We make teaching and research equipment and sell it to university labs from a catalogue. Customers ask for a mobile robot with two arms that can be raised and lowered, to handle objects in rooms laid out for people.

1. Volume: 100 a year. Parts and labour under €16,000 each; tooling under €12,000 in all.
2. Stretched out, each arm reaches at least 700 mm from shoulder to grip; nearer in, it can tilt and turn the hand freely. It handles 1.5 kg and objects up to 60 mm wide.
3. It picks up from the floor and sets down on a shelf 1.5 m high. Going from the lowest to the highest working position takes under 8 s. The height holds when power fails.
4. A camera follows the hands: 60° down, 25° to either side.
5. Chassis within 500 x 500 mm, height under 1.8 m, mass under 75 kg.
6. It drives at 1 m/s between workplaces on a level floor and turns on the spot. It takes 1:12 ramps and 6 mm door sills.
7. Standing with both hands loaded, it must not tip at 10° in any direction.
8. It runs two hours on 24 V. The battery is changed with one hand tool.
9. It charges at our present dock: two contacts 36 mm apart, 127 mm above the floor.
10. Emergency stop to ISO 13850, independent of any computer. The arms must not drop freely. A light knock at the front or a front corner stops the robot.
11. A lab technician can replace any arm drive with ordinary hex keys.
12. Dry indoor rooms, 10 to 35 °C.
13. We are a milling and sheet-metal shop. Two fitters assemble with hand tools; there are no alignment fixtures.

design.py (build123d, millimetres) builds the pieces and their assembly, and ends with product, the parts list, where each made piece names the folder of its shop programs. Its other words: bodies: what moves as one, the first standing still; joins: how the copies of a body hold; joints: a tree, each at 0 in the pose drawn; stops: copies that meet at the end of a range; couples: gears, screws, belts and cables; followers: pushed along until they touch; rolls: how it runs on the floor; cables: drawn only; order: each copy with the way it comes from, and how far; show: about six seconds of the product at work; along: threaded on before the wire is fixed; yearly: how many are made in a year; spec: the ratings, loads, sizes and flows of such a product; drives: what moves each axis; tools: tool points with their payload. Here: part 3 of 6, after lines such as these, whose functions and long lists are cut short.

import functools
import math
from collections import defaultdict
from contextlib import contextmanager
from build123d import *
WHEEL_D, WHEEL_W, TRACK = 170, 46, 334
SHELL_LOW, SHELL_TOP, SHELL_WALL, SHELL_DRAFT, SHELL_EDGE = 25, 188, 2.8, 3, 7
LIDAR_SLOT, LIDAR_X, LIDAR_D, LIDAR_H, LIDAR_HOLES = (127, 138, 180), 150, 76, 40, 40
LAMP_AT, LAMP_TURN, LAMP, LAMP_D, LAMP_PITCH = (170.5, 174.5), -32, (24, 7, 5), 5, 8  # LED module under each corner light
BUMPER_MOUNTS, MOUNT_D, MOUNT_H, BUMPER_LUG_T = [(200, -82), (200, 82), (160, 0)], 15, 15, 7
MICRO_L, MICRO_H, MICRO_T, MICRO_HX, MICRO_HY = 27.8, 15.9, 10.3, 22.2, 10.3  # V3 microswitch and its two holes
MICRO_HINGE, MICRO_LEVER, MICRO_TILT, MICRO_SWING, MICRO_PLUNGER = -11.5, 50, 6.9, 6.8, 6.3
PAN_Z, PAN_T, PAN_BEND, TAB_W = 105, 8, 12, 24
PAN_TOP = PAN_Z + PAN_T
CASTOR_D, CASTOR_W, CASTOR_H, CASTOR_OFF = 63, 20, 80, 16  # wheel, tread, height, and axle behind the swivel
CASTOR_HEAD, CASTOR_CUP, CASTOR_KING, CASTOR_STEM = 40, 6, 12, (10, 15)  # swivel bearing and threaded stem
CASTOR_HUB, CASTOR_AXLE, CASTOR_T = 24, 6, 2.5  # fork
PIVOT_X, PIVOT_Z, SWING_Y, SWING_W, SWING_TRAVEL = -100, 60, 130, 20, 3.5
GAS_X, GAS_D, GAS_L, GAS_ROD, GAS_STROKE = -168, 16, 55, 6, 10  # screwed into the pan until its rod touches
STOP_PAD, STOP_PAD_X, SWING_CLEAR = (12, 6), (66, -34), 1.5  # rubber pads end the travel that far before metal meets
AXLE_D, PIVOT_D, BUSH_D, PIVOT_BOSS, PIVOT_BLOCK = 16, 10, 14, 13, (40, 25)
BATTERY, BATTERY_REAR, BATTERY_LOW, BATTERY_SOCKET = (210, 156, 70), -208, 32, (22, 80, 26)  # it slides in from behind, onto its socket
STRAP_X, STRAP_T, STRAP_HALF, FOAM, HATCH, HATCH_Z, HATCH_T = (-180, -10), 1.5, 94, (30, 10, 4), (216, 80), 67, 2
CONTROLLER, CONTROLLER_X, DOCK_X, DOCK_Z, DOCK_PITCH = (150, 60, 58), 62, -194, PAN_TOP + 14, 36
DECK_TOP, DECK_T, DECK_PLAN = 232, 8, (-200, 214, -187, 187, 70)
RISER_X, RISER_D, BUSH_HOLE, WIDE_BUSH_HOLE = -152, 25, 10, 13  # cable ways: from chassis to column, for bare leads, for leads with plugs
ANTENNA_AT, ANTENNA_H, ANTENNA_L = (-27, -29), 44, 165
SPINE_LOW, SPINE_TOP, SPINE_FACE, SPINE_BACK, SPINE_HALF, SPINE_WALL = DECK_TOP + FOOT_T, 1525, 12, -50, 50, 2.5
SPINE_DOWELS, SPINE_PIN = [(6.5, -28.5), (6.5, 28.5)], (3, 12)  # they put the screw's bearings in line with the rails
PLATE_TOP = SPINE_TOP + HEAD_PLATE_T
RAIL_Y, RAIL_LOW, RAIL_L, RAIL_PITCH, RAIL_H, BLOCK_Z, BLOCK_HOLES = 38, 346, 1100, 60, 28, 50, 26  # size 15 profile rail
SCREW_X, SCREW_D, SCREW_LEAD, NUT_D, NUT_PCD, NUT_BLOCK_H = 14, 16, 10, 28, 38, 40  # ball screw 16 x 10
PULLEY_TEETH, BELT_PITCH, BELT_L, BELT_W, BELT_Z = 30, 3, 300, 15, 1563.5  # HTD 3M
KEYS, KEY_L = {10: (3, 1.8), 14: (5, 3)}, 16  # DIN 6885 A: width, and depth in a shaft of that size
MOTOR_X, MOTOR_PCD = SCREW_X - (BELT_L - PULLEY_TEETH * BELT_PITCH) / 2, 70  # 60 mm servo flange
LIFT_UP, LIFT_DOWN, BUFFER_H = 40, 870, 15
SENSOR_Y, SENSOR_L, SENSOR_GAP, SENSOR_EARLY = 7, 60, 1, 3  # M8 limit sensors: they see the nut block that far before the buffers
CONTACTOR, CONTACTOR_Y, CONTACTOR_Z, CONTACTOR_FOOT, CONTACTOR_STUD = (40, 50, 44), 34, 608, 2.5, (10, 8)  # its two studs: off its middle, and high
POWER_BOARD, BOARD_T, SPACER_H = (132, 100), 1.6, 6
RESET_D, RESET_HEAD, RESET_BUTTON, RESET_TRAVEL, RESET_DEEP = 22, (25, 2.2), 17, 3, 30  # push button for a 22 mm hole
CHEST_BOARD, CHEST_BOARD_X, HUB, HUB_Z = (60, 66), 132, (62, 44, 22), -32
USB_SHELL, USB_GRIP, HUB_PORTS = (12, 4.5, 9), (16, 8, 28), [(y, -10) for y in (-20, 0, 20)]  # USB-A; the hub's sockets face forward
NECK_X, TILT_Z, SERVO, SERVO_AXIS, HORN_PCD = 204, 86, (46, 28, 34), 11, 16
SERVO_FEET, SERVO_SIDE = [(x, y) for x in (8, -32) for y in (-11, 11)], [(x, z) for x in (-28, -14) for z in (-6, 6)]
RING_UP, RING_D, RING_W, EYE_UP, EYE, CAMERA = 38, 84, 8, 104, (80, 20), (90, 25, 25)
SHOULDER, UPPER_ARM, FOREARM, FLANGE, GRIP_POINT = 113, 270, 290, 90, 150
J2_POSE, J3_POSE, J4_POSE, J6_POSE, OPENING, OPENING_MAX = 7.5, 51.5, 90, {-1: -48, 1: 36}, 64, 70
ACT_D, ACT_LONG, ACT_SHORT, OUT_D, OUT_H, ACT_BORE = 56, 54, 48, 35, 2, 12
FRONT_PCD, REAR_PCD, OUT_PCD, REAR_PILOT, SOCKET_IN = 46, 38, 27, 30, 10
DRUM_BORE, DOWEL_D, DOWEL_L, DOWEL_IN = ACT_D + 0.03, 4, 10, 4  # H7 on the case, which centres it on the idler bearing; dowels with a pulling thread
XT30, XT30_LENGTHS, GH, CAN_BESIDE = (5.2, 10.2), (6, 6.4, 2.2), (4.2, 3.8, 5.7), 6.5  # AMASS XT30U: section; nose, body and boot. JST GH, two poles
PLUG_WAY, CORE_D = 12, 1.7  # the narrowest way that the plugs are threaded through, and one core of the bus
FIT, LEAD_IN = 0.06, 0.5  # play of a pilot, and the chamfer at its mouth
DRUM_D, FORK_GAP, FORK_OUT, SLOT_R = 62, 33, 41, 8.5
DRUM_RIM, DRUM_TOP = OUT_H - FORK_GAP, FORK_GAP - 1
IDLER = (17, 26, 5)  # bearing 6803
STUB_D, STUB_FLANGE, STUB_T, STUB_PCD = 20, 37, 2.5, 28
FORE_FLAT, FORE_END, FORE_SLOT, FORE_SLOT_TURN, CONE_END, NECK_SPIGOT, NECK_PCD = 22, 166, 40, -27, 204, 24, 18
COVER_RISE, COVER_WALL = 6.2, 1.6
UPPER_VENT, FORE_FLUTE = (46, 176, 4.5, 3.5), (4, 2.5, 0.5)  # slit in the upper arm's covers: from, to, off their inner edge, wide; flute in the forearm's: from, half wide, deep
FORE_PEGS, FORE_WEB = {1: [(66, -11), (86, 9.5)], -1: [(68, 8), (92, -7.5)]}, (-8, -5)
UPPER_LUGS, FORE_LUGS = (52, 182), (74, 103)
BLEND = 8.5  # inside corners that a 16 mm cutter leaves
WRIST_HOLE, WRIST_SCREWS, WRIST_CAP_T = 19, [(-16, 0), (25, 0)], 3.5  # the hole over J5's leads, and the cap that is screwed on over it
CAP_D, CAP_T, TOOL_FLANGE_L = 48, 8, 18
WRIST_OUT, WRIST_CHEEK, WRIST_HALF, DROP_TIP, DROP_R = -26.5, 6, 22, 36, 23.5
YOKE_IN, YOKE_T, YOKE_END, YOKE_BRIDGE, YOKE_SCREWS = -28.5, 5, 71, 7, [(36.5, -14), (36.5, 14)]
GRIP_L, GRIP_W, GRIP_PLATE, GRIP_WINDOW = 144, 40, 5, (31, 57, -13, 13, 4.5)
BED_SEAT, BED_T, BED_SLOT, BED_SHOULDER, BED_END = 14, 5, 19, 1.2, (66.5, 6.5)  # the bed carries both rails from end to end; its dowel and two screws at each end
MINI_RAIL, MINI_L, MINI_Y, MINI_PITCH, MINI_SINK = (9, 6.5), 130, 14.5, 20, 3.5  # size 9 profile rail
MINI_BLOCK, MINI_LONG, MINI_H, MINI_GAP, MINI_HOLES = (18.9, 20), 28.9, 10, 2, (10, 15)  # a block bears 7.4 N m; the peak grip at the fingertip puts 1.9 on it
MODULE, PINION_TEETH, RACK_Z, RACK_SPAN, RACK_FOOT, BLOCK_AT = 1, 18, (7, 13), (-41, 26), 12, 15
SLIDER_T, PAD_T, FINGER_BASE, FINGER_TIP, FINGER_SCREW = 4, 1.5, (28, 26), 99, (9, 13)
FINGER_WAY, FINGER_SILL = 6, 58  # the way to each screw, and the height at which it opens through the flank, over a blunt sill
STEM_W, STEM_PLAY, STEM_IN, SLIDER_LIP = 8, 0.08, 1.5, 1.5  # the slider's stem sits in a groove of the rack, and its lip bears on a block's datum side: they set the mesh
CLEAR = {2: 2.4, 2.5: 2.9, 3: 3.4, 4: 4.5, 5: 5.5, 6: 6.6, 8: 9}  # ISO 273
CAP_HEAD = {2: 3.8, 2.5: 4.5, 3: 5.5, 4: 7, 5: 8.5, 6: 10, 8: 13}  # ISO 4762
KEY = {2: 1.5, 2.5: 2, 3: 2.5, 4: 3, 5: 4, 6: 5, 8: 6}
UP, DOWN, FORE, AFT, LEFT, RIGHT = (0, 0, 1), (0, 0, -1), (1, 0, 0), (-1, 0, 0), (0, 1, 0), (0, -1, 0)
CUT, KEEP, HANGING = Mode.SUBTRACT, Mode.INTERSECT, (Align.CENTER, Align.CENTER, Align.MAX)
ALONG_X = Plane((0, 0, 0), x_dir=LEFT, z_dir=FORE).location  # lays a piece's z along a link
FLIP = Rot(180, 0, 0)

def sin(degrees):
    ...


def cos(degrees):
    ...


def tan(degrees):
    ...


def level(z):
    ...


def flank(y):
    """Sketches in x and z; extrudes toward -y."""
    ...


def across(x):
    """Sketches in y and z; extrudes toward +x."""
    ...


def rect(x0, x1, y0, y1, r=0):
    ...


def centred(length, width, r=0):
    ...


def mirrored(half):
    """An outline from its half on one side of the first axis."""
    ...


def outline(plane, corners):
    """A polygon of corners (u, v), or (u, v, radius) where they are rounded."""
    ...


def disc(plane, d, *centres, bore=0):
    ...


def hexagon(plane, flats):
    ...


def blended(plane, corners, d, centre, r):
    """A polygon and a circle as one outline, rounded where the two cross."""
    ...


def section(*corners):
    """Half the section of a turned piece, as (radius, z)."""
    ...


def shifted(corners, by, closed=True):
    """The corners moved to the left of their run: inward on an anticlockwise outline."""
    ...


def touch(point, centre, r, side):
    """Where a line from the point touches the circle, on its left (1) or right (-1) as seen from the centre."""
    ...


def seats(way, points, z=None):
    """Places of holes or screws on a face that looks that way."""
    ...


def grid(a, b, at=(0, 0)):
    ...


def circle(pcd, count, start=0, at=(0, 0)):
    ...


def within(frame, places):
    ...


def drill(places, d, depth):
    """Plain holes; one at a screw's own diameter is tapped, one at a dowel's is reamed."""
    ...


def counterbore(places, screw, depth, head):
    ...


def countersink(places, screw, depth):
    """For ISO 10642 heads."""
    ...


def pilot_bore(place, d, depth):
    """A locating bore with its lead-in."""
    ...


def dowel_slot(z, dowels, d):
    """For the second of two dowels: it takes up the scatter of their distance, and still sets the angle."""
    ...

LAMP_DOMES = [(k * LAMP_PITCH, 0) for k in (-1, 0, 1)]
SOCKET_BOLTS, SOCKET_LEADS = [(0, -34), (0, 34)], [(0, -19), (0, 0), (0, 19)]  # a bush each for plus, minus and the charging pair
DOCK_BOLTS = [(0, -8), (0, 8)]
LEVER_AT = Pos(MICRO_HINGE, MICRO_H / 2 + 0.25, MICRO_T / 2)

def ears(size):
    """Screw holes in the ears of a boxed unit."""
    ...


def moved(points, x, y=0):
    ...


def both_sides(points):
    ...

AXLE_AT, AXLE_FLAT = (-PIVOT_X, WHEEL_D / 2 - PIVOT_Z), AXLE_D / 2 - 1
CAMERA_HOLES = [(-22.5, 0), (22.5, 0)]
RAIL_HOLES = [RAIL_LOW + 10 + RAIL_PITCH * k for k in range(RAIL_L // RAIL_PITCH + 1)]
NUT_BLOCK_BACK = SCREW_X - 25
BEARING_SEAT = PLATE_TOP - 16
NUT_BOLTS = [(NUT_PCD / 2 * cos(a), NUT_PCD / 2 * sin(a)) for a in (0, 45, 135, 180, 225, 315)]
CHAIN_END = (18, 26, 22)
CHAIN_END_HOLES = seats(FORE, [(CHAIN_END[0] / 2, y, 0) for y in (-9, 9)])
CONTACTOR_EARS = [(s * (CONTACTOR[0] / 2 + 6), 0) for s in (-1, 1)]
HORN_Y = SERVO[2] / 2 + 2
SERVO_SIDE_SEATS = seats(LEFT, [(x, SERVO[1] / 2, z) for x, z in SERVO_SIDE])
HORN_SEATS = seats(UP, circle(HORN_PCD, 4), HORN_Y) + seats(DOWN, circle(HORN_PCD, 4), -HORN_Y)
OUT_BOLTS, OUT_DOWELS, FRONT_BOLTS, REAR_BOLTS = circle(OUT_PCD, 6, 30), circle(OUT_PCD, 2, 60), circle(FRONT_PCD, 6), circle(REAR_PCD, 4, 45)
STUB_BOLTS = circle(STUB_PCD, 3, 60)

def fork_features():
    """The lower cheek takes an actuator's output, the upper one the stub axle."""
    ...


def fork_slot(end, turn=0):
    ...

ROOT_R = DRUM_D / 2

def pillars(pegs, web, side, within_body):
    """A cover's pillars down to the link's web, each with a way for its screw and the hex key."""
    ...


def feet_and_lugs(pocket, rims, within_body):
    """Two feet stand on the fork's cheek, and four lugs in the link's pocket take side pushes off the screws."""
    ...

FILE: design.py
def fore_row(x):
    """The forearm's half width, half height and edge radius."""
    def eased(length):
        return (1 - cos(180 * min(max((x - FORE_FLAT) / length, 0), 1))) / 2

    length = FORE_END - FORE_FLAT
    return (30.5 - 17 * eased(length), FORK_OUT - 27.8 * eased(124), 3 + 9.4 * max((x - FORE_FLAT) / length, 0) ** 3)


def fore_section(x):
    w, h, r = fore_row(x)
    return outline(across(x), centred(2 * w, 2 * h, r))


def round_root(r, mode=KEEP):
    extrude(outline(level(-60), [(-r, -r, r), (r, -r), (r, -50), (200, -50), (200, 50), (r, 50), (r, r), (-r, r, r)]), 120, mode=mode)


NECK_SEATS = within(Pos(FORE_END + 4, 0, 0) * ALONG_X, seats(UP, circle(NECK_PCD, 4, 45), 0))
FORE_POCKET = [(36, -26.5, 5.5), (62, -23.5, 30), (140, -6, 5.5), (140, 6, 5.5), (63, 23.3, 5.5)]


def fore_pocket(z, inset=0):
    return outline(level(z), shifted(FORE_POCKET, inset))


def fore_taper():
    with BuildPart() as taper:
        loft([fore_section(x) for x in range(FORE_FLAT, FORE_END + 1, 12)])
    return taper.part


def make_forearm():
    with BuildPart() as arm:
        add(fore_taper())
        extrude(fore_section(FORE_FLAT), -FORE_FLAT - ROOT_R - 2)
        round_root(ROOT_R)
        extrude(disc(across(FORE_END), NECK_SPIGOT - FIT), 4)
        chamfer(arm.edges().group_by(Axis.X)[-1], LEAD_IN)
        fork_slot(FORE_SLOT, FORE_SLOT_TURN)
        extrude(fore_pocket(FORE_WEB[1]), 60, mode=CUT)
        extrude(fore_pocket(FORE_WEB[0]), -60, mode=CUT)
        fork_features()
        drill(NECK_SEATS, 3, 10)
        drill([Pos(FORE_END + 4, 0, 0) * ALONG_X], PLUG_WAY, 40)  # passes the bus with its plugs
        drill(seats(UP, FORE_PEGS[1] + FORE_PEGS[-1], FORE_WEB[1]), 3, FORE_WEB[1] - FORE_WEB[0])
    return arm.part


def fore_fade(x):
    return min(max((x - 60) / 100, 0), 1)


def fore_crown(wall, under, end):
    """The forearm cover's lens, that far under its skin, down to that depth under the link's top."""
    sections = []
    for x in range(FORE_FLAT - 60, end + 1, 12):
        (w, h, r), fade = fore_row(x), fore_fade(x)
        half, rise, edge = w - r + 1.5 - wall, COVER_RISE - 4.2 * fade - wall, 2.8 - 1.5 * fade - wall
        with BuildSketch(across(x)) as lens:
            with BuildLine():
                Polyline((-half, h + edge), (-half, h - under), (half, h - under), (half, h + edge))
                ThreePointArc((half, h + edge), (0, h + rise), (-half, h + edge))
            make_face()
        sections.append(lens.sketch)
    with BuildPart() as crown:
        loft(sections)
    return crown.part


def fore_flute():
    start, half, deep = FORE_FLUTE
    sections = []
    for x in range(start, FORE_END - 5, 12):
        crest = fore_row(x)[1] + COVER_RISE - 4.2 * fore_fade(x)
        sections.append(outline(across(x), [(-half, crest - deep), (half, crest - deep), (half + 3, crest + 1), (-half - 3, crest + 1)]))
    with BuildPart() as flute:
        loft(sections)
    return flute.part


def make_fore_cover(side):
    with BuildPart() as room:
        add(fore_crown(COVER_WALL, 3, 106))
        round_root(ROOT_R - 1.5 - COVER_WALL)
    with BuildPart() as cover:
        add(fore_crown(0, -0.2, FORE_END))
        round_root(ROOT_R - 1.5)
        add(room.part, mode=CUT)
        feet_and_lugs(fore_pocket, [(x, fore_row(x)[1]) for x in FORE_LUGS], fore_crown(0.8, 60, 118))
        pillars(FORE_PEGS, FORE_WEB, side, fore_crown(0.8, 60, 118))
        add(fore_flute(), mode=CUT)
        if side < 0:
            mirror(about=Plane.XY, mode=Mode.REPLACE)
    return cover.part


def make_fore_idler_cover():
    return make_fore_cover(1)


def make_fore_drive_cover():
    return make_fore_cover(-1)


STUB_END, STUB_SEAT, STUB_STEP = DRUM_TOP - IDLER[2] - FORK_OUT, IDLER[0] - 0.02, DRUM_TOP + 0.6 - FORK_OUT  # g6, and clear of the ring: it slides in the idler bearing, so the actuator alone locates the fork, and it pulls out by hand
STUB_OUTSIDE = [(IDLER[0] / 2 - LEAD_IN, STUB_END), (STUB_SEAT / 2, STUB_END + LEAD_IN), (STUB_SEAT / 2, STUB_STEP), ((STUB_D - 0.03) / 2 - 0.3, STUB_STEP), ((STUB_D - 0.03) / 2, STUB_STEP + 0.3), ((STUB_D - 0.03) / 2, -STUB_T), (STUB_FLANGE / 2, -STUB_T), (STUB_FLANGE / 2, 0)]
STUB_BORE = WIDE_BUSH_HOLE
STUB_INSIDE = [(STUB_BORE / 2 + STUB_T, 0), (STUB_BORE / 2, -STUB_T), (STUB_BORE / 2, STUB_END)]


def make_stub_axle():
    with BuildPart() as stub:
        revolve(section(*STUB_OUTSIDE, *STUB_INSIDE), Axis.Z)
        countersink(seats(UP, STUB_BOLTS, 0), 3, STUB_T)
    return stub.part


def radial_seats(d, z):
    return [seat for x, y in circle(2, 4) for seat in seats((x, y, 0), [(x * d / 2, y * d / 2, z)])]


def cup_mouth(end):
    """Inside of the socket that takes a motor cap, from its mouth to its floor."""
    r = CAP_D / 2
    return [(r + LEAD_IN, end - 0.3), (r, end - 0.3 - LEAD_IN), (r, end - CAP_T)]


CONE_L, CONE_FLOOR = CONE_END - FORE_END, 10
CONE_RELIEF = 0.2  # the cone seats on the end of the forearm's spigot, and its mouth stays that far off the shoulder

CONE_OUTSIDE = [(13.4, CONE_RELIEF), (ACT_D / 2, CONE_L - CAP_T - 5, 20), (ACT_D / 2, CONE_L - 0.3)]
CONE_INSIDE = [*cup_mouth(CONE_L), (CAP_D / 2 - 1.5, CONE_L - CAP_T), (13.5, CONE_FLOOR), (PLUG_WAY / 2, CONE_FLOOR)]
CONE_RECESS = [(PLUG_WAY / 2, 4), (NECK_SPIGOT / 2, 4), (NECK_SPIGOT / 2, CONE_RELIEF + LEAD_IN), (NECK_SPIGOT / 2 + LEAD_IN, CONE_RELIEF)]


def make_wrist_cone():
    with BuildPart() as cone:
        revolve(section(*CONE_OUTSIDE, *CONE_INSIDE, *CONE_RECESS), Axis.Z)
        drill(seats(UP, circle(NECK_PCD, 4, 45), CONE_FLOOR), CLEAR[3], CONE_FLOOR - 4)
        countersink(radial_seats(ACT_D, CONE_L - CAP_T / 2), 3, 4.5)
    return cone.part


CAP_OUTSIDE = [((CAP_D - FIT) / 2 - LEAD_IN, -CAP_T), ((CAP_D - FIT) / 2, LEAD_IN - CAP_T), ((CAP_D - FIT) / 2, 0), ((REAR_PILOT - FIT) / 2, 0), ((REAR_PILOT - FIT) / 2, 1.5), ((REAR_PILOT - FIT) / 2 - LEAD_IN, 2)]
CAP_BORE = 25


def make_motor_cap():
    with BuildPart() as cap:
        revolve(section(*CAP_OUTSIDE, (CAP_BORE / 2, 2), (CAP_BORE / 2, -CAP_T)), Axis.Z)
        counterbore(seats(DOWN, REAR_BOLTS, -CAP_T), 3, CAP_T, 3.5)
        drill(radial_seats(CAP_D, -CAP_T / 2), 3, 8)
    return cap.part


FLANGE_FLOOR, PILOT_H = TOOL_FLANGE_L - CAP_T, 1.5
FLANGE_OUTSIDE = [(21.5, -PILOT_H), (21.5, 5.5), (ACT_D / 2, FLANGE_FLOOR), (ACT_D / 2, TOOL_FLANGE_L - 0.3)]
FLANGE_INSIDE = [*cup_mouth(TOOL_FLANGE_L), (8, FLANGE_FLOOR)]
FLANGE_RECESS = [(FLANGE_INSIDE[-1][0], 0), ((OUT_D + FIT) / 2, 0), ((OUT_D + FIT) / 2, LEAD_IN - PILOT_H), ((OUT_D + FIT) / 2 + LEAD_IN, -PILOT_H)]


def make_tool_flange():
    with BuildPart() as flange:
        revolve(section(*FLANGE_OUTSIDE, *FLANGE_INSIDE, *FLANGE_RECESS), Axis.Z)
        counterbore(seats(UP, OUT_BOLTS, FLANGE_FLOOR), 3, FLANGE_FLOOR, 5)
        drill(seats(UP, OUT_DOWELS[:1], FLANGE_FLOOR), DOWEL_D, FLANGE_FLOOR)
        countersink(radial_seats(ACT_D, TOOL_FLANGE_L - CAP_T / 2), 3, 4.5)
    return flange.part


J4_FACE = CONE_END + ACT_SHORT + OUT_H - FOREARM  # J4's output, from the wrist's centre
J4_OUT_AT = Pos(J4_FACE, 0, 0) * ALONG_X * Rot(0, 0, 90)
WRIST_SEAT = WRIST_OUT + OUT_H + ACT_SHORT
WRIST_TOP = WRIST_SEAT + WRIST_CHEEK


def teardrop(r, tip):
    side = touch((tip, 0), (0, 0), r, 1)
    heel = side[1] + (side[0] + r) * side[1] / (tip - side[0])
    return [(-r, -heel, r), (tip, 0, 2), (-r, heel, r)]


def make_wrist_bracket():
    with BuildPart() as bracket:
        extrude(outline(across(J4_FACE - PILOT_H), [(-WRIST_HALF, -WRIST_HALF, WRIST_HALF), (WRIST_HALF, -WRIST_HALF, WRIST_HALF), (WRIST_HALF, WRIST_TOP), (-WRIST_HALF, WRIST_TOP)]), 5 + PILOT_H)
        extrude(blended(level(WRIST_SEAT), rect(J4_FACE, 0, -WRIST_HALF, WRIST_HALF), 2 * DROP_R + 6, (0, 0), BLEND), WRIST_CHEEK)
        extrude(outline(level(WRIST_SEAT), teardrop(DROP_R + 3, DROP_TIP + 2.5)), WRIST_CHEEK)
        pilot_bore(J4_OUT_AT * Pos(0, 0, -PILOT_H) * FLIP, OUT_D + FIT, PILOT_H)
        drill(within(J4_OUT_AT, seats(DOWN, OUT_BOLTS, 0)), CLEAR[3], 5)
        drill(within(J4_OUT_AT, seats(DOWN, OUT_DOWELS[:1], 0)), DOWEL_D, 5)
        drill([J4_OUT_AT * FLIP], PLUG_WAY, 5)
        extrude(outline(Plane(J4_OUT_AT), rect(0, 15, -2.7, 2.7, 2.7)), 5, mode=CUT)  # for the bus cable
        countersink(seats(UP, REAR_BOLTS, WRIST_TOP), 3, WRIST_CHEEK)
        drill([Pos(0, 0, WRIST_TOP)], WRIST_HOLE, WRIST_CHEEK)
        drill(seats(UP, WRIST_SCREWS, WRIST_TOP), 3, WRIST_CHEEK)
    return bracket.part


def make_wrist_cap():
    with BuildPart() as cap:
        loft([outline(level(z), shifted(teardrop(DROP_R, DROP_TIP), inset)) for z, inset in ((0, 0), (2, 0), (WRIST_CAP_T, 1.5))], ruled=True)
        countersink(seats(UP, WRIST_SCREWS, WRIST_CAP_T), 3, WRIST_CAP_T)
    return cap.part


J6_REAR = FLANGE - OUT_H - ACT_SHORT
J6_AT = Pos(FLANGE - OUT_H, 0, 0) * ALONG_X * Rot(0, 0, 90)  # J6's front face
YOKE_OUT = YOKE_IN - YOKE_T
YOKE_PLAN = [(-WRIST_HALF, -WRIST_HALF, WRIST_HALF), (YOKE_END, -WRIST_HALF, 4), (YOKE_END, WRIST_HALF, 4), (-WRIST_HALF, WRIST_HALF, WRIST_HALF)]


def make_wrist_yoke():
    with BuildPart() as yoke:
        extrude(outline(level(YOKE_OUT), YOKE_PLAN), YOKE_T)
        extrude(disc(level(YOKE_IN), 41), WRIST_OUT + PILOT_H - YOKE_IN)
        extrude(outline(across(J6_REAR - YOKE_BRIDGE), [(-WRIST_HALF, YOKE_IN), (WRIST_HALF, YOKE_IN), (WRIST_HALF, WRIST_HALF, 9), (-WRIST_HALF, WRIST_HALF, 9)]), YOKE_BRIDGE)
        pilot_bore(Pos(0, 0, WRIST_OUT + PILOT_H), OUT_D + FIT, PILOT_H)
        countersink(seats(DOWN, OUT_BOLTS, YOKE_OUT), 3, WRIST_OUT - YOKE_OUT)
        drill(within(FLIP, seats(UP, OUT_DOWELS[:1], -YOKE_OUT)), DOWEL_D, WRIST_OUT - YOKE_OUT)
        drill([Pos(0, 0, WRIST_OUT)], 14, WRIST_OUT - YOKE_OUT)
        extrude(outline(level(YOKE_OUT), rect(0, J6_REAR + SOCKET_IN, -2.7, 2.7)), 2.6, mode=CUT)  # cable groove
        extrude(outline(level(YOKE_OUT), rect(J6_REAR + SOCKET_IN - 7, J6_REAR + SOCKET_IN + CAN_BESIDE + 5, -8, 8, 3.2)), YOKE_T, mode=CUT)  # round J6's plugs
        drill(within(J6_AT, seats(UP, REAR_BOLTS, -ACT_SHORT)), CLEAR[3], YOKE_BRIDGE)
        drill(seats(DOWN, YOKE_SCREWS, YOKE_OUT), 3, 10)
    return yoke.part


YOKE_COVER_T = 4


def make_yoke_cover():
    with BuildPart() as cover:
        loft([outline(level(z), shifted(YOKE_PLAN, inset)) for z, inset in ((0, 0), (-2, 0), (-YOKE_COVER_T, 2))], ruled=True)
        extrude(outline(level(0), rect(-8, J6_REAR + SOCKET_IN + 8, -6, 6, 3)), -2.4, mode=CUT)
        countersink(seats(DOWN, YOKE_SCREWS, -YOKE_COVER_T), 3, YOKE_COVER_T)
        with Locations((45, 0, -YOKE_COVER_T - 21.4)):
            Sphere(22, mode=CUT)
    return cover.part


# ================================================================ gripper; origin on its actuator's front face, x the way that it opens
PITCH_R = MODULE * PINION_TEETH / 2
GRIP_STOP = RACK_SPAN[1] + OPENING_MAX / 2
MINI_SEAT, MINI_BOLTS = BED_SEAT + BED_T, [(k * MINI_PITCH, 0) for k in range(-3, 4)]
BED_BOLTS, BED_DOWELS = grid(2 * BED_END[0], 2 * BED_END[1]), [(s * BED_END[0], 0) for s in (-1, 1)]
SLIDER_Z = MINI_SEAT + MINI_H
FINGER_Z = SLIDER_Z + SLIDER_T
RACK_BOLTS = [(RACK_FOOT + 3.5, 0), (RACK_SPAN[1] - 3.5, 0)]
SLIDER_BOLTS = [(BLOCK_AT + x, s * (MINI_Y + y)) for s in (-1, 1) for x, y in grid(*MINI_HOLES)[1:3]]
SLIDER_HALF, SLIDER_SINKS = MINI_Y + MINI_BLOCK[1] / 2 + SLIDER_LIP, (1.7, 5.7)  # counterbores for the blocks' and the rack's screws
FINGER_BOLTS = [(FINGER_SCREW[0], s * FINGER_SCREW[1]) for s in (-1, 1)]
HUB_T, HUB_HEX, HUB_L, PINION_W, BACKLASH = 4, 8, 7.2, 7.5, 0.08  # the hexagon ends under the pinion's face, so that the screw clamps it


def make_gripper_frame():
    with BuildPart() as frame:
        extrude(outline(level(0), centred(GRIP_L, GRIP_W, 2)), BED_SEAT)
        extrude(outline(level(GRIP_PLATE), centred(2 * GRIP_STOP, 2 * GRIP_W)), BED_SEAT, mode=CUT)
        extrude(blended(level(0), centred(2 * GRIP_STOP, GRIP_W), ACT_D, (0, 0), BLEND), GRIP_PLATE)
        for turn in (0, 180):
            extrude(outline(Plane(Rot(0, 0, turn)), rect(*GRIP_WINDOW)), GRIP_PLATE, mode=CUT)
        drill(seats(UP, BED_BOLTS, BED_SEAT), 3, 9)
        drill(seats(UP, BED_DOWELS, BED_SEAT), SPINE_PIN[0], SPINE_PIN[1] - BED_T + 0.5)
        drill([Pos(0, 0, GRIP_PLATE)], OUT_D + 1.5, GRIP_PLATE)
        countersink(seats(UP, FRONT_BOLTS, GRIP_PLATE), 3, GRIP_PLATE)
    return frame.part


def make_rail_bed():
    """One rail is pushed against the shoulder, and the other follows it."""
    with BuildPart() as bed:
        extrude(outline(level(BED_SEAT), centred(GRIP_L, GRIP_W, 2)), BED_T + BED_SHOULDER)
        extrude(outline(level(MINI_SEAT), rect(-GRIP_L, GRIP_L, -MINI_Y - MINI_RAIL[0] / 2, GRIP_W)), BED_SHOULDER, mode=CUT)
        extrude(outline(level(BED_SEAT), centred(2 * GRIP_STOP + 1, BED_SLOT, 4.5)), BED_T, mode=CUT)
        drill(seats(UP, both_sides(moved(MINI_BOLTS, 0, MINI_Y)), MINI_SEAT), 3, BED_T)
        drill(seats(UP, BED_DOWELS[:1], MINI_SEAT), SPINE_PIN[0], BED_T)
        extrude(dowel_slot(BED_SEAT, BED_DOWELS, SPINE_PIN[0]), BED_T, mode=CUT)
        countersink(seats(UP, BED_BOLTS, MINI_SEAT), 3, BED_T)
    return bed.part


HUB_OUTSIDE = [((ACT_BORE - FIT) / 2 - LEAD_IN, -2), ((ACT_BORE - FIT) / 2, LEAD_IN - 2), ((ACT_BORE - FIT) / 2, 0), (OUT_D / 2, 0), (OUT_D / 2, HUB_T), (5, HUB_T), (5, HUB_T + HUB_L)]


def make_pinion_hub():
    with BuildPart() as hub:
        revolve(section((0, -2), *HUB_OUTSIDE[:5], (0, HUB_T)), Axis.Z)
        extrude(hexagon(level(HUB_T), HUB_HEX - FIT), HUB_L)
        drill([Pos(0, 0, HUB_T + HUB_L)], 3, 8)
        countersink(seats(UP, OUT_BOLTS, HUB_T), 3, HUB_T)
    return hub.part


def make_pinion():
    base, root, tip = PITCH_R * cos(20), PITCH_R - 1.25 * MODULE, PITCH_R + MODULE

    def half_tooth(r):
        roll = math.acos(min(base / r, 1))
        return math.degrees((math.pi * MODULE / 2 - BACKLASH) / (2 * PITCH_R) + tan(20) - math.radians(20) - math.tan(roll) + roll)

    radii = [base + (tip - base) * k / 4 for k in range(5)]
    with BuildPart() as pinion:
        with BuildSketch():
            Circle(root)
            with BuildSketch(mode=Mode.PRIVATE) as tooth:
                with BuildLine():
                    flanks = [[(r * cos(half_tooth(r)), s * r * sin(half_tooth(r))) for r in radii] for s in (-1, 1)]
                    Spline(flanks[0])
                    Spline(flanks[1])
                    ThreePointArc(flanks[0][-1], (tip, 0), flanks[1][-1])
                    Polyline(flanks[0][0], (0, 0), flanks[1][0])
                make_face()
            with PolarLocations(0, PINION_TEETH):
                add(tooth.sketch)
        extrude(amount=PINION_W)
        extrude(hexagon(level(0), HUB_HEX), PINION_W, mode=CUT)
    return pinion.part


RACK_PLAN = [(RACK_SPAN[0], PITCH_R - MODULE), (RACK_FOOT, PITCH_R - MODULE, 4), (RACK_FOOT, -STEM_W / 2 - 2), (RACK_SPAN[1], -STEM_W / 2 - 2), (RACK_SPAN[1], PITCH_R + 5), (RACK_SPAN[0], PITCH_R + 5)]
RACK_GAPS = [k * math.pi * MODULE for k in range(-13, 3)]


def make_rack(gaps=RACK_GAPS):
    low, high = RACK_Z
    half = math.pi * MODULE / 4 + BACKLASH / 2
    with BuildPart() as rack:
        extrude(outline(level(low), RACK_PLAN), high - low)
        for x in gaps:
            extrude(outline(level(low), [(x + s * (half - depth * tan(20)), PITCH_R + depth) for s, depth in ((-1, -1.5), (1, -1.5), (1, 1.25 * MODULE), (-1, 1.25 * MODULE))]), high - low, mode=CUT)
        extrude(outline(level(high), rect(RACK_FOOT - 4, RACK_SPAN[1], -STEM_W / 2, STEM_W / 2)), -STEM_IN, mode=CUT)
        drill(seats(UP, RACK_BOLTS, high), 2.5, high - low)
    return rack.part


def make_slider():
    with BuildPart() as slider:
        extrude(outline(level(SLIDER_Z), rect(PAD_T, FINGER_BASE[0], -SLIDER_HALF, SLIDER_HALF, 2)), SLIDER_T)
        extrude(outline(level(SLIDER_Z), rect(PAD_T + 2, FINGER_BASE[0] - 2, -SLIDER_HALF, SLIDER_LIP - SLIDER_HALF)), -SLIDER_LIP)
        extrude(outline(level(RACK_Z[1] - STEM_IN), rect(RACK_FOOT, RACK_SPAN[1], (STEM_PLAY - STEM_W) / 2, (STEM_W - STEM_PLAY) / 2, 1)), SLIDER_Z - RACK_Z[1] + STEM_IN)
        counterbore(seats(UP, SLIDER_BOLTS, FINGER_Z), 3, SLIDER_T, SLIDER_SINKS[0])
        counterbore(seats(UP, RACK_BOLTS, FINGER_Z), 2.5, FINGER_Z - RACK_Z[1] + STEM_IN, SLIDER_SINKS[1])
        drill(seats(UP, FINGER_BOLTS, FINGER_Z), 3, SLIDER_T)
    return slider.part


def make_finger():
    depth, half = FINGER_BASE
    with BuildPart() as hollow:
        loft([outline(level(z), rect(PAD_T + 2.5, x, -y, y)) for z, x, y in ((FINGER_Z, depth - 2, half - 2), (FINGER_Z + 47, PAD_T + 5.5, 5.5))], ruled=True)
        extrude(disc(level(FINGER_Z), 11, *FINGER_BOLTS), FINGER_TIP, mode=CUT)
    with BuildPart() as finger:
        loft([outline(level(z), rect(PAD_T, x, -y, y)) for z, x, y in ((FINGER_Z, depth, half), (FINGER_Z + 3, depth, half), (FINGER_TIP, PAD_T + 1.5, 1.2))], ruled=True)
        add(hollow.part, mode=CUT)
        drill(seats(DOWN, FINGER_BOLTS, FINGER_Z), CLEAR[3], 2.5)
        drill(seats(DOWN, FINGER_BOLTS, FINGER_Z + 2.5), FINGER_WAY, FINGER_TIP)
        for x, y in FINGER_BOLTS:
            extrude(outline(level(FINGER_SILL), rect(x - FINGER_WAY / 2, x + FINGER_WAY / 2, *sorted((y, 2 * y)))), FINGER_TIP, mode=CUT)
    return finger.part


def make_finger_pad():
    with BuildPart() as pad:
        extrude(outline(across(0), [(-23, FINGER_Z + 10, 1), (23, FINGER_Z + 10, 1), (1.2, FINGER_TIP), (-1.2, FINGER_TIP)]), PAD_T)
    return pad.part


# ================================================================ bought parts
def make_screw(standard, d, length):
    r, tip = d / 2, 0.12 * d
    head, top = {
        "ISO4762": ([(r, 0), (CAP_HEAD[d] / 2, 0), (CAP_HEAD[d] / 2, 0.9 * d), (0.45 * CAP_HEAD[d], d)], d),
        "ISO7380": ([(r, 0), (0.95 * d, 0), (0.95 * d, 0.08 * d), (0.72 * d, 0.38 * d), (0.42 * d, 0.55 * d)], 0.55 * d),
        "ISO10642": ([(r, -0.62 * d), (1.12 * d, 0)], 0),
        "ISO4026": ([(r, 0)], 0),
    }[standard]
    with BuildPart() as screw:
        revolve(section((0, -length), (r - tip, -length), (r, tip - length), *head, (0, top)), Axis.Z)
        extrude(hexagon(level(top), KEY[d] * (1 if standard == "ISO4762" else 0.65)), -0.4 * d, mode=CUT)
    return screw.part


def make_tapping_screw(length):
    with BuildPart() as screw:
        revolve(section((0, -length), (0.3, -length), (1.45, 2.3 - length), (1.45, 0), (2.75, 0), (2.75, 1.4), (1.8, 2.4), (0, 2.4)), Axis.Z)
        for size in ((3, 0.7), (0.7, 3)):
            extrude(outline(level(2.4), centred(*size)), -1.3, mode=CUT)
    return screw.part


def make_dowel(d, length):
    with BuildPart() as pin:
        extrude(disc(level(0), d), length)
        chamfer(pin.edges().filter_by(GeomType.CIRCLE), 0.3)
    return pin.part


def make_ring(outside, bore, width):
    """A bush, or one ring of a ball bearing."""
    with BuildPart() as ring:
        extrude(disc(level(0), outside, bore=bore), width)
    return ring.part


def make_inner_ring(bore, outside, width):
    return make_ring(bore + 0.32 * (outside - bore), bore, width)


def make_outer_ring(bore, outside, width):
    with BuildPart() as ring:  # with its shields
        inner, race = (bore + 0.32 * (outside - bore)) / 2 + 0.05, outside / 2 - 0.16 * (outside - bore)
        revolve(section((inner, 0.3), (race, 0.3), (race, 0), (outside / 2, 0), (outside / 2, width), (race, width), (race, width - 0.3), (inner, width - 0.3)), Axis.Z)
    return ring.part


def make_nut(flats, d, height):
    with BuildPart() as nut:
        extrude(hexagon(level(0), flats), height)
        drill([Pos(0, 0, height)], d, height)
    return nut.part


def make_clinch_nut():
    with BuildPart() as nut:
        revolve(section((1.5, -0.9), (2.1, -0.9), (2.1, 0), (3.15, 0), (3.15, 1.5), (1.5, 1.5)), Axis.Z)
    return nut.part


def make_standoff():
    with BuildPart() as standoff:
        extrude(hexagon(level(0), 5.5), SPACER_H)
        extrude(disc(level(0), 3), -4)
        drill([Pos(0, 0, SPACER_H)], 3, 5.2)
    return standoff.part


ACT_THREAD, REAR_DEEP, PLUG_SUNK, REAR_PLUG_R, REAR_PLUG_TURN = 7, 8, 5.8, 11.3, 300
PLUG_TOP = sum(XT30_LENGTHS[1:])


def actuator_holes(length):
    return seats(UP, FRONT_BOLTS, 0) + seats(DOWN, REAR_BOLTS, -length)


def socket_places(length):
    """The bus comes in by one of three sunk pairs of sockets, for power and CAN: two in the side, one in the floor of the rear recess."""
    sides = [Rot(0, 0, turn) * Plane((ACT_D / 2 - PLUG_SUNK, 0, SOCKET_IN - length), x_dir=UP, z_dir=FORE).location for turn in (180, 0)]
    rear = [Rot(0, 0, turn) * Pos(REAR_PLUG_R, 0, REAR_DEEP + 3 - length) * FLIP for turn in (REAR_PLUG_TURN, REAR_PLUG_TURN + 48)]
    return [(place, place * Pos(CAN_BESIDE, 0, 0)) for place in sides] + [tuple(rear)]


def socket_shrouds(length, mode):
    for k, pair in enumerate(socket_places(length)):
        top = 3 if k == 2 else PLUG_SUNK + (1 if mode == CUT else -0.8)
        for place, (width, breadth, *_), deep in zip(pair, (XT30, GH), (XT30_LENGTHS[0], 2)):
            extrude(outline(Plane(place).offset(top), centred(width + 1.2, breadth + 1.6)), -top - deep - 0.5, mode=mode)


def make_actuator_case(length):
    r = ACT_D / 2
    with BuildPart() as case:
        revolve(section((7, -8), (OUT_D / 2 + 0.2, -8), (OUT_D / 2 + 0.2, 0), (r - 0.8, 0), (r, -0.8), (r, -6), (r - 0.4, -6.4), (r, -6.8), (r, 5.8 - length), (r - 0.4, 5.4 - length), (r, 5 - length), (r, 0.8 - length), (r - 0.8, -length), (REAR_PILOT / 2, -length), (REAR_PILOT / 2, REAR_DEEP - length), (7, REAR_DEEP - length)), Axis.Z)
        drill(actuator_holes(length), 3, ACT_THREAD)
        socket_shrouds(length, CUT)
    return case.part


def make_actuator_output(length):
    with BuildPart() as output:
        revolve(section((ACT_BORE / 2, REAR_DEEP + 0.5 - length), (6.95, REAR_DEEP + 0.5 - length), (6.95, -7.95), (OUT_D / 2, -7.95), (OUT_D / 2, OUT_H - 0.3), (OUT_D / 2 - 0.3, OUT_H), (ACT_BORE / 2, OUT_H)), Axis.Z)
        drill(seats(UP, OUT_BOLTS, OUT_H), 3, ACT_THREAD)
        drill(seats(UP, OUT_DOWELS, OUT_H), DOWEL_D + 0.02, DOWEL_IN)
    return output.part


def make_actuator_sockets(length):
    with BuildPart() as sockets:
        socket_shrouds(length, Mode.ADD)
        for power, can in socket_places(length):
            extrude(outline(Plane(power), centred(XT30[0] + 0.1, XT30[1] + 0.1)), PLUG_SUNK, mode=CUT)
            extrude(outline(Plane(power), centred(XT30[0] - 1.6, XT30[1] - 1.8)), -XT30_LENGTHS[0], mode=CUT)
            extrude(outline(Plane(can).offset(-2), centred(*GH[:2])), PLUG_SUNK + 2, mode=CUT)
    return sockets.part


def make_bus_plug():
    nose, body, boot = XT30_LENGTHS
    with BuildPart() as plug:
        extrude(outline(level(0), centred(XT30[0] - 1.6, XT30[1] - 1.8)), -nose)
        extrude(outline(level(0), centred(*XT30, 1.5)), body)
        extrude(outline(level(body), centred(4.4, 7, 1.5)), boot)  # moulded over the cores, it takes their pull and twist
    return plug.part


def make_can_plug():
    with BuildPart() as plug:
        extrude(outline(level(-2), centred(*GH[:2])), GH[2])
    return plug.part


def make_pull_dowel():
    with BuildPart() as pin:
        add(make_dowel(DOWEL_D + 0.01, DOWEL_L))  # m6: tight in the link, a slip fit in the actuator's output
        drill([Pos(0, 0, DOWEL_L)], 2.5, 6)  # M3
    return pin.part


def make_servo_case():
    length, width, height = SERVO
    with BuildPart() as case:
        extrude(outline(level(-height / 2), rect(SERVO_AXIS - length, SERVO_AXIS, -width / 2, width / 2, 2)), height)
        drill([Pos(0, 0, height / 2)], 8.1, height)
        drill([Pos(0, 0, height / 2), Pos(0, 0, 2 - height / 2)], 20.2, 2)
        drill(SERVO_HOLES, 2.5, 4.6)
    return case.part


SERVO_HOLES = seats(DOWN, SERVO_FEET, -SERVO[2] / 2) + SERVO_SIDE_SEATS


def make_servo_horn():
    inner = SERVO[2] / 2 - 1.95
    with BuildPart() as horn:  # horn, shaft and idler
        revolve(section((0, -HORN_Y), (10, -HORN_Y), (10, -inner), (4, -inner), (4, inner), (10, inner), (10, HORN_Y), (0, HORN_Y)), Axis.Z)
        drill(HORN_SEATS, 2, 3.2)
    return horn.part


WHEEL_IN = TRACK / 2 - SWING_Y - SWING_W / 2  # from the arm's face to the wheel's middle


def make_hub_motor_stator():
    with BuildPart() as stator:
        revolve(section((0, -WHEEL_IN - SWING_W), (AXLE_D / 2 - 0.02, -WHEEL_IN - SWING_W), (AXLE_D / 2 - 0.02, -WHEEL_IN), (12, -WHEEL_IN), (12, -14), (55, -14), (55, 14), (0, 14)), Axis.Z)
        extrude(outline(level(-WHEEL_IN - 1), rect(AXLE_FLAT, 12, -9, 9)), -SWING_W, mode=CUT)
    return stator.part


def make_hub_motor_wheel():
    r, half = WHEEL_D / 2, WHEEL_W / 2
    with BuildPart() as wheel:
        revolve(section((12.05, 3 - half), (58, 3 - half), (62, -half), (r, -half, 8), (r, half, 8), (62, half), (58, half - 3), (0, half - 3), (0, 14.05), (55.5, 14.05), (55.5, -14.05), (12.05, -14.05)), Axis.Z)
    return wheel.part


CASTOR_WHEEL_AT = Plane((-CASTOR_OFF, 0, CASTOR_D / 2 - CASTOR_H), x_dir=FORE, z_dir=LEFT).location


def make_castor_plate():
    r, king, under = CASTOR_STEM[0] / 2, CASTOR_KING / 2, -CASTOR_CUP - CASTOR_T - 0.4
    with BuildPart() as plate:  # stem, upper ball race, and the king pin that is riveted under the fork
        revolve(section((0, under - 2), (king + 2.5, under - 2), (king + 2.5, under), (king, under), (king, -CASTOR_CUP), (CASTOR_HEAD / 2, -CASTOR_CUP), (CASTOR_HEAD / 2, 0, 2), (r, 0), (r, CASTOR_STEM[1] - 1), (r - 1, CASTOR_STEM[1]), (0, CASTOR_STEM[1])), Axis.Z)
    return plate.part


def make_castor_fork():
    top, axle, half = -CASTOR_CUP - 0.2, CASTOR_D / 2 - CASTOR_H, CASTOR_HUB / 2
    with BuildPart() as fork:
        extrude(disc(level(top), CASTOR_HEAD, bore=CASTOR_KING + 0.2), -CASTOR_T)
        for y in (-half, half + CASTOR_T):  # the legs trail back to the axle
            extrude(outline(flank(y), [(-14, top), (-CASTOR_OFF - 9, axle - 8, 7), (8 - CASTOR_OFF, axle - 8, 7), (14, top)]), CASTOR_T)
        with Locations(CASTOR_WHEEL_AT):
            Cylinder(0.85 * CASTOR_AXLE, CASTOR_HUB + 2 * CASTOR_T + 5)  # the axle's heads
            Cylinder(0.85 * CASTOR_AXLE, CASTOR_HUB, mode=CUT)
            Cylinder(CASTOR_AXLE / 2, CASTOR_HUB)
    return fork.part


def make_castor_wheel():
    r, rim, bore, hub = CASTOR_D / 2, 0.37 * CASTOR_D, CASTOR_AXLE / 2 + 0.1, CASTOR_HUB / 2 - 0.2
    with BuildPart() as wheel:
        half = [(bore, -hub), (CASTOR_AXLE + 1, -hub), (CASTOR_AXLE + 1, -CASTOR_W / 4), (rim, -CASTOR_W / 4), (rim, -CASTOR_W / 2), (r, -CASTOR_W / 2, 5)]
        revolve(section(*mirrored(half)), Axis.Z)
    return wheel.part


PIVOT_GRIP = PIVOT_BLOCK[1] + 0.2


def make_pivot_screw():
    with BuildPart() as screw:  # ISO 7379
        revolve(section((0, -PIVOT_GRIP - 13), (4, -PIVOT_GRIP - 13), (4, -PIVOT_GRIP), (PIVOT_D / 2 - 0.02, -PIVOT_GRIP), (PIVOT_D / 2 - 0.02, 0), (8, 0), (8, 7), (0, 7)), Axis.Z)
        extrude(hexagon(level(7), 5), -4, mode=CUT)
    return screw.part


def make_gas_spring_body():
    with BuildPart() as body:
        extrude(disc(level(0), GAS_D), GAS_L)
        chamfer(body.edges().filter_by(GeomType.CIRCLE), LEAD_IN)
        drill([FLIP], GAS_ROD + 0.1, 2 * GAS_STROKE + 5)
        extrude(hexagon(level(GAS_L), 10), -5, mode=CUT)
    return body.part


def make_gas_spring_rod():
    r = GAS_ROD / 2
    with BuildPart() as rod:
        revolve(section((0, -GAS_STROKE), (r, -GAS_STROKE, r), (r, GAS_STROKE + 5), (0, GAS_STROKE + 5)), Axis.Z)
    return rod.part


def make_stop_pad():
    d, high = STOP_PAD
    with BuildPart() as pad:
        revolve(section((0, 0), (d / 2, 0), (d / 2 - 1, -high), (0, -high)), Axis.Z)
    return pad.part


BLADES, GUIDE_PINS = [(y, -BATTERY_SOCKET[2] / 2) for y in (-15, -5, 5, 15)], [(y, -BATTERY_SOCKET[2] / 2) for y in (-30, 30)]  # load and charge
SOCKET_FEET = seats(UP, SOCKET_BOLTS, 0)


def make_battery():
    length, width, height = BATTERY
    with BuildPart() as battery:
        extrude(outline(across(0), rect(-width / 2, width / 2, 0, height, 4)), length)
        extrude(outline(across(0), rect(-42, 42, 18, 42, 8)), 22, mode=CUT)  # grip
        extrude(outline(across(6), rect(-42, 42, 18, 56, 8)), 16, mode=CUT)
        for contacts, d in ((BLADES, 4.1), (GUIDE_PINS, 6.4)):
            drill(seats(FORE, [(length, y, z + PAN_Z - BATTERY_LOW) for y, z in contacts]), d, 18)
    return battery.part


def make_battery_socket():
    length, width, height = BATTERY_SOCKET
    with BuildPart() as socket:
        extrude(outline(level(0), centred(length, width, 2)), -height)
        extrude(disc(across(-length / 2), 4, *BLADES), -9)
        extrude(disc(across(-length / 2), 6, *GUIDE_PINS), -16, taper=3)
        drill(SOCKET_FEET, 4, 10)
    return socket.part


def make_corner_lamp():
    with BuildPart() as lamp:
        extrude(outline(level(0), centred(*LAMP[:2], 2)), -LAMP[2])
        extrude(disc(level(0), LAMP_D - 1, *LAMP_DOMES), SHELL_WALL - 0.5)
    return lamp.part


def make_boxed_unit(size):
    """A finned case with sockets in its two ends, on a plate with ears."""
    width, length, height = size
    with BuildPart() as unit:
        extrude(outline(level(0), centred(width + 22, length, 3)), 2)
        extrude(outline(level(0), centred(width, length, 3)), height)
        with BuildSketch(level(height)):
            with GridLocations(10, 1, width // 10 - 1, 1):
                Rectangle(5, length)
        extrude(amount=-3, mode=CUT)
        with BuildSketch(flank(length / 2), flank(2 - length / 2)):
            with Locations((0, height / 2 - 1)):
                with GridLocations(width / 4, 1, 3, 1):
                    Rectangle(11, 8)
        extrude(amount=2, mode=CUT)
        drill(seats(UP, ears(size), 2), CLEAR[3], 2)
    return unit.part


def make_hub():
    width, length, height = HUB
    with BuildPart() as hub:
        extrude(outline(level(0), centred(width + 22, length, 3)), 2)
        extrude(outline(level(0), centred(width, length, 3)), height)
        for x, y in HUB_PORTS:
            extrude(outline(Plane((x, y, height)), centred(*USB_SHELL[:2])), -USB_SHELL[2], mode=CUT)
        extrude(outline(Plane((HUB_PORTS[-1][0], 8, height)), centred(16, 4.5)), -5, mode=CUT)  # power, CAN and servo bus
        drill(seats(UP, ears(HUB), 2), CLEAR[3], 2)
    return hub.part


def make_usb_plug():
    with BuildPart() as plug:
        extrude(outline(level(0), centred(*USB_SHELL[:2])), -USB_SHELL[2])
        extrude(outline(level(0), centred(*USB_GRIP[:2], 2)), USB_GRIP[2])
    return plug.part


LIDAR_FEET = seats(DOWN, grid(LIDAR_HOLES, LIDAR_HOLES), 0)


def make_lidar():
    with BuildPart() as lidar:
        revolve(section((0, 0), (LIDAR_D / 2, 0), (LIDAR_D / 2, 20), (LIDAR_D / 2 - 2, 21), (LIDAR_D / 2 - 4, LIDAR_H, 3), (0, LIDAR_H)), Axis.Z)
        drill(LIDAR_FEET, 3, 5)
    return lidar.part


CAMERA_FEET = seats(DOWN, CAMERA_HOLES, -CAMERA[2])


def make_depth_camera():
    with BuildPart() as camera:
        extrude(outline(level(0), centred(*CAMERA[:2], 10)), -CAMERA[2])
        drill(seats(UP, [(-28, 0), (-8, 0), (14, 0), (30, 0)], 0), 9, 1.5)
        drill(CAMERA_FEET, 3, 5)
    return camera.part


def make_dock_contacts():
    with BuildPart() as dock:
        extrude(outline(level(0), centred(12, 60, 2)), 26)
        extrude(disc(across(-6), 16, *[(s * DOCK_PITCH / 2, DOCK_Z - PAN_TOP) for s in (-1, 1)]), -4)
        drill(seats(DOWN, DOCK_BOLTS, 0), 4, 10)
    return dock.part


def make_microswitch():
    with BuildPart() as body:
        extrude(outline(level(0), centred(MICRO_L, MICRO_H, 1)), MICRO_T)
        with Locations(*[(MICRO_HINGE, MICRO_H / 2 + 0.2, z) for z in (1.2, MICRO_T - 1.2)]):
            Box(3, 2, 2.4)  # ears for the lever's pin
        with Locations(LEVER_AT):
            Cylinder(0.8, MICRO_T - 2, mode=CUT)
        drill(seats(UP, [(s * MICRO_HX / 2, -s * MICRO_HY / 2) for s in (-1, 1)], MICRO_T), 3.1, MICRO_T)
        drill(seats(LEFT, [(MICRO_PLUNGER, MICRO_H / 2, MICRO_T / 2)]), 4, 6)
        with Locations((-9, -MICRO_H / 2 - 3.5, MICRO_T / 2)):
            Box(0.5, 9, 4.8)  # common
        with Locations(*[(MICRO_L / 2 + 3.5, y, MICRO_T / 2) for y in (4.5, -1.5)]):
            Box(9, 0.5, 4.8)  # normally closed, normally open
    return body.part


def make_microswitch_lever():
    with BuildPart() as lever:
        with Locations(LEVER_AT):
            Cylinder(0.7, MICRO_T - 2.2)
        with Locations(LEVER_AT * Rot(0, 0, MICRO_TILT) * Pos(MICRO_LEVER / 2, 0.65, 0)):
            Box(MICRO_LEVER, 0.5, 4.4)
        extrude(disc(flank(10.85), 3, (MICRO_PLUNGER, MICRO_T / 2)), 4)  # plunger
    return lever.part


def make_foam_pad():
    with BuildPart() as pad:
        extrude(outline(level(0), centred(*FOAM[:2])), -FOAM[2])
    return pad.part


def make_rubber_mount():
    with BuildPart() as mount:
        extrude(disc(level(0), MOUNT_D), -MOUNT_H)
        extrude(disc(level(0), 4), 10)
        drill([Pos(0, 0, -MOUNT_H) * FLIP], 4, 6)
    return mount.part

def make_buffer():
    with BuildPart() as buffer:
        extrude(disc(level(0), MOUNT_D), -BUFFER_H)
        extrude(disc(level(0), 4), 10)
    return buffer.part


SENSOR_IN = NUT_BLOCK_BACK - SENSOR_GAP - SPINE_BACK


def make_limit_sensor():
    with BuildPart() as sensor:
        extrude(disc(level(-SENSOR_IN), 8), SENSOR_L)
    return sensor.part


def make_cable_bush(hole):
    r = hole / 2
    with BuildPart() as bush:
        revolve(section((r - 1, -5), (r, -5), (r, 0), (r + 1.5, 0), (r + 1.5, 1.2), (r - 1, 1.2, 0.8)), Axis.Z)
    return bush.part


def make_grommet():
    with BuildPart() as grommet:
        r = RISER_D / 2
        revolve(section((r - 1.5, -DECK_T), (r, -DECK_T), (r, 0), (r + 2, 0), (r + 2, 1.5), (r - 1.5, 1.5)), Axis.Z)
    return grommet.part


def rail_section(width, height, play=0):
    w, waist = width / 2 + play, 0.37 * width + play
    half = [(w, -play), (w, 0.45 * height), (waist, 0.58 * height), (waist, 0.68 * height), (w, 0.8 * height), (w, height + play)]
    return outline(across(0), half + [(-y, z) for y, z in reversed(half)])


LIFT_RAIL = (15, 15)


def make_lift_rail():
    with BuildPart() as rail:
        extrude(rail_section(*LIFT_RAIL), RAIL_L)
        counterbore(seats(UP, [(z - RAIL_LOW, 0) for z in RAIL_HOLES], LIFT_RAIL[1]), 4, LIFT_RAIL[1], 5.3)
    return rail.part


def make_lift_block():
    with BuildPart() as block:
        extrude(outline(level(4.3), centred(39.4, 34)), RAIL_H - 4.3)
        extrude(outline(level(4.3), centred(61.4, 33)), RAIL_H - 5.5)
        extrude(rail_section(*LIFT_RAIL, 0.04), 40, both=True, mode=CUT)
        drill(seats(UP, grid(BLOCK_HOLES, BLOCK_HOLES), RAIL_H), 4, 5)
    return block.part


def make_mini_rail():
    with BuildPart() as rail:
        extrude(rail_section(*MINI_RAIL), MINI_L / 2, both=True)
        counterbore(seats(UP, MINI_BOLTS, MINI_RAIL[1]), 3, MINI_RAIL[1], MINI_SINK)
    return rail.part


MINI_SEATS = seats(UP, grid(*MINI_HOLES), MINI_H)


def make_mini_block():
    with BuildPart() as block:
        extrude(outline(level(MINI_GAP), centred(*MINI_BLOCK)), MINI_H - MINI_GAP)
        extrude(rail_section(*MINI_RAIL, 0.03), MINI_LONG, both=True, mode=CUT)
        drill(MINI_SEATS, 3, 3.2)
    return block.part


def make_mini_block_ends():
    with BuildPart() as ends:
        extrude(outline(level(MINI_GAP), centred(MINI_LONG, MINI_BLOCK[1] - 0.2)), MINI_H - MINI_GAP - 0.3)
        extrude(outline(level(0), centred(*MINI_BLOCK)), MINI_H, mode=CUT)
        extrude(rail_section(*MINI_RAIL, 0.1), MINI_LONG, both=True, mode=CUT)
    return ends.part


SCREW_FOOT, SCREW_TOP, LOCK_NUT_H = DECK_TOP + 2, BELT_Z + 17, 8
PULLEY_D, PULLEY_FACE = PULLEY_TEETH * BELT_PITCH / math.pi - 0.76, BELT_W + 1.4
PULLEY_SCREW = -PULLEY_FACE / 2 - 4.8


def key_seat(d, z, side):
    """The floor of a keyway in an upright shaft."""
    return Plane((0, side * (d / 2 - KEYS[d][1]), z), x_dir=UP, z_dir=(0, side, 0))


SCREW_KEY, MOTOR_KEY = key_seat(10, BELT_Z + 2, -1), key_seat(14, 20, 1)


def make_key(d):
    width = KEYS[d][0]
    with BuildPart() as key:
        extrude(outline(level(0), centred(KEY_L, width, width / 2)), width)
    return key.part


def make_ball_screw():
    with BuildPart() as screw:
        steps = [(5, SCREW_FOOT), (6.5, SCREW_FOOT + 8), (SCREW_D / 2, SPINE_LOW + 4), (6, BEARING_SEAT), (5, PLATE_TOP + LOCK_NUT_H + 0.5), (0, SCREW_TOP)]
        revolve(section((0, SCREW_FOOT), *[(r, z) for (r, low), (_, high) in zip(steps, steps[1:]) for z in (low, high)], (0, SCREW_TOP)), Axis.Z)
        extrude(outline(level(SCREW_TOP), rect(4.5, 8, -8, 8)), -9, mode=CUT)
        add(SCREW_KEY.location * make_key(10), mode=CUT)
    return screw.part


def make_ball_nut():
    with BuildPart() as nut:
        extrude(disc(level(0), 48), -10)
        extrude(outline(level(0), centred(48, 40)), -10, mode=KEEP)
        extrude(disc(level(0), NUT_D), 47)
        drill([Pos(0, 0, 47)], SCREW_D + 0.4, 57)
        drill(seats(UP, NUT_BOLTS, 0), CLEAR[5], 10)
    return nut.part


def make_lock_nut():
    with BuildPart() as nut:
        extrude(disc(level(0), 17), 3)
        extrude(outline(level(3), centred(19, 19, 5)), LOCK_NUT_H - 3)
        drill([Pos(0, 0, LOCK_NUT_H)], 12, LOCK_NUT_H)
    return nut.part


def make_pulley(bore):
    half = PULLEY_FACE / 2
    with BuildPart() as pulley:
        with BuildSketch(level(-half)):
            Circle(PULLEY_D / 2)
            with PolarLocations(PULLEY_D / 2 - 0.3, PULLEY_TEETH):
                Circle(0.95, mode=CUT)
        extrude(amount=PULLEY_FACE)
        extrude(disc(level(half), 32), 1.2)
        extrude(disc(level(-half), 32), -1.2)
        extrude(disc(level(-half), 24), -8.7)
        drill([Pos(0, 0, 20)], bore + 0.02, 40)
        width, sunk_in = KEYS[bore]
        extrude(outline(level(-20), rect(-width / 2 - 0.01, width / 2 + 0.01, 0, bore / 2 - sunk_in + width + 0.2)), 40, mode=CUT)
        drill(seats(FORE, [(12, 0, PULLEY_SCREW)]), 4, 12)
    return pulley.part


def make_belt():
    with BuildPart() as belt:
        with BuildSketch():
            SlotCenterToCenter(SCREW_X - MOTOR_X, PULLEY_D + 2.4)
            SlotCenterToCenter(SCREW_X - MOTOR_X, PULLEY_D + 0.02, mode=CUT)
        extrude(amount=BELT_W / 2, both=True)
    return belt.part


MOTOR_FEET = seats(UP, circle(MOTOR_PCD, 4, 45), 0)


def make_lift_motor():
    with BuildPart() as motor:
        extrude(outline(level(0), centred(60, 60, 3)), -10)
        extrude(outline(level(-10), centred(60, 60, 10)), -108)  # windings and brake
        extrude(disc(level(-118), 56), -24)  # encoder
        extrude(disc(level(0), 50), 3)
        extrude(outline(level(-70), rect(-42, -30, -10, 10, 2)), -40)  # sockets
        drill([Pos(0, 0, 3)], 14.1, 20)
        drill([Pos(0, 0, -17)], 30.4, 60)
        drill(MOTOR_FEET, 5, 10)
    return motor.part


def make_lift_rotor():
    with BuildPart() as rotor:
        revolve(section((0, -76.95), (15, -76.95), (15, -17.05), (7, -17.05), (7, 30), (0, 30)), Axis.Z)
        extrude(outline(level(30), rect(6.5, 8, -8, 8)), -22, mode=CUT)
        add(MOTOR_KEY.location * make_key(14), mode=CUT)
    return rotor.part


def make_chain_end():
    with BuildPart() as end:
        Box(*CHAIN_END)
        with Locations((-2.5, 0, 0)):
            Box(CHAIN_END[0], CHAIN_END[1] - 13, CHAIN_END[2], mode=CUT)  # open at one side: the leads are laid in and tied
        drill(CHAIN_END_HOLES, 3, 8)
    return end.part


def make_antenna():
    with BuildPart() as antenna:
        extrude(disc(level(0), 6), -10)
        extrude(disc(level(0), 13), ANTENNA_H)
        loft([outline(across(x), rect(-w, w, ANTENNA_H - drop - h, ANTENNA_H - drop, 2)) for x, w, h, drop in ((0, 5.5, 13, 0.3), (-60, 5.5, 15, 0), (-ANTENNA_L, 3, 6, 7))], ruled=True)
    return antenna.part


def make_service_socket():
    with BuildPart() as socket:
        revolve(section((0, -30), (10, -30), (10, -13), (11, -13), (11, 0), (14.75, 0), (14.75, 4), (0, 4)), Axis.Z)
        extrude(outline(level(4), centred(11.8, 9)), -14, mode=CUT)  # RJ45
    return socket.part


def make_reset_body():
    r, (head, high) = RESET_D / 2, RESET_HEAD
    with BuildPart() as body:
        revolve(section((0, -RESET_DEEP), (r - 1.5, -RESET_DEEP), (r - 1.5, -16), (r, -16), (r, 0), (head / 2, 0), (head / 2, high - 1), (head / 2 - 1.5, high), (0, high)), Axis.Z)
        drill([Pos(0, 0, high)], RESET_BUTTON + 0.2, high + 2 + RESET_TRAVEL)
    return body.part


def make_reset_button():
    with BuildPart() as button:
        extrude(disc(level(-2), RESET_BUTTON), RESET_HEAD[1] + 2.3)
    return button.part


def make_contactor():
    width, length, height = CONTACTOR
    apart, high = CONTACTOR_STUD
    with BuildPart() as contactor:
        extrude(outline(level(0), centred(width + 22, 14, 4)), CONTACTOR_FOOT)
        extrude(outline(level(0), centred(width, length, 8)), height)
        extrude(disc(level(height), 9, (-apart, 0), (apart, 0)), high)  # studs with their nuts
        extrude(outline(level(height), centred(2, length - 10)), high + 2)  # barrier between them
        drill(seats(UP, CONTACTOR_EARS, CONTACTOR_FOOT), CLEAR[3], CONTACTOR_FOOT)
    return contactor.part
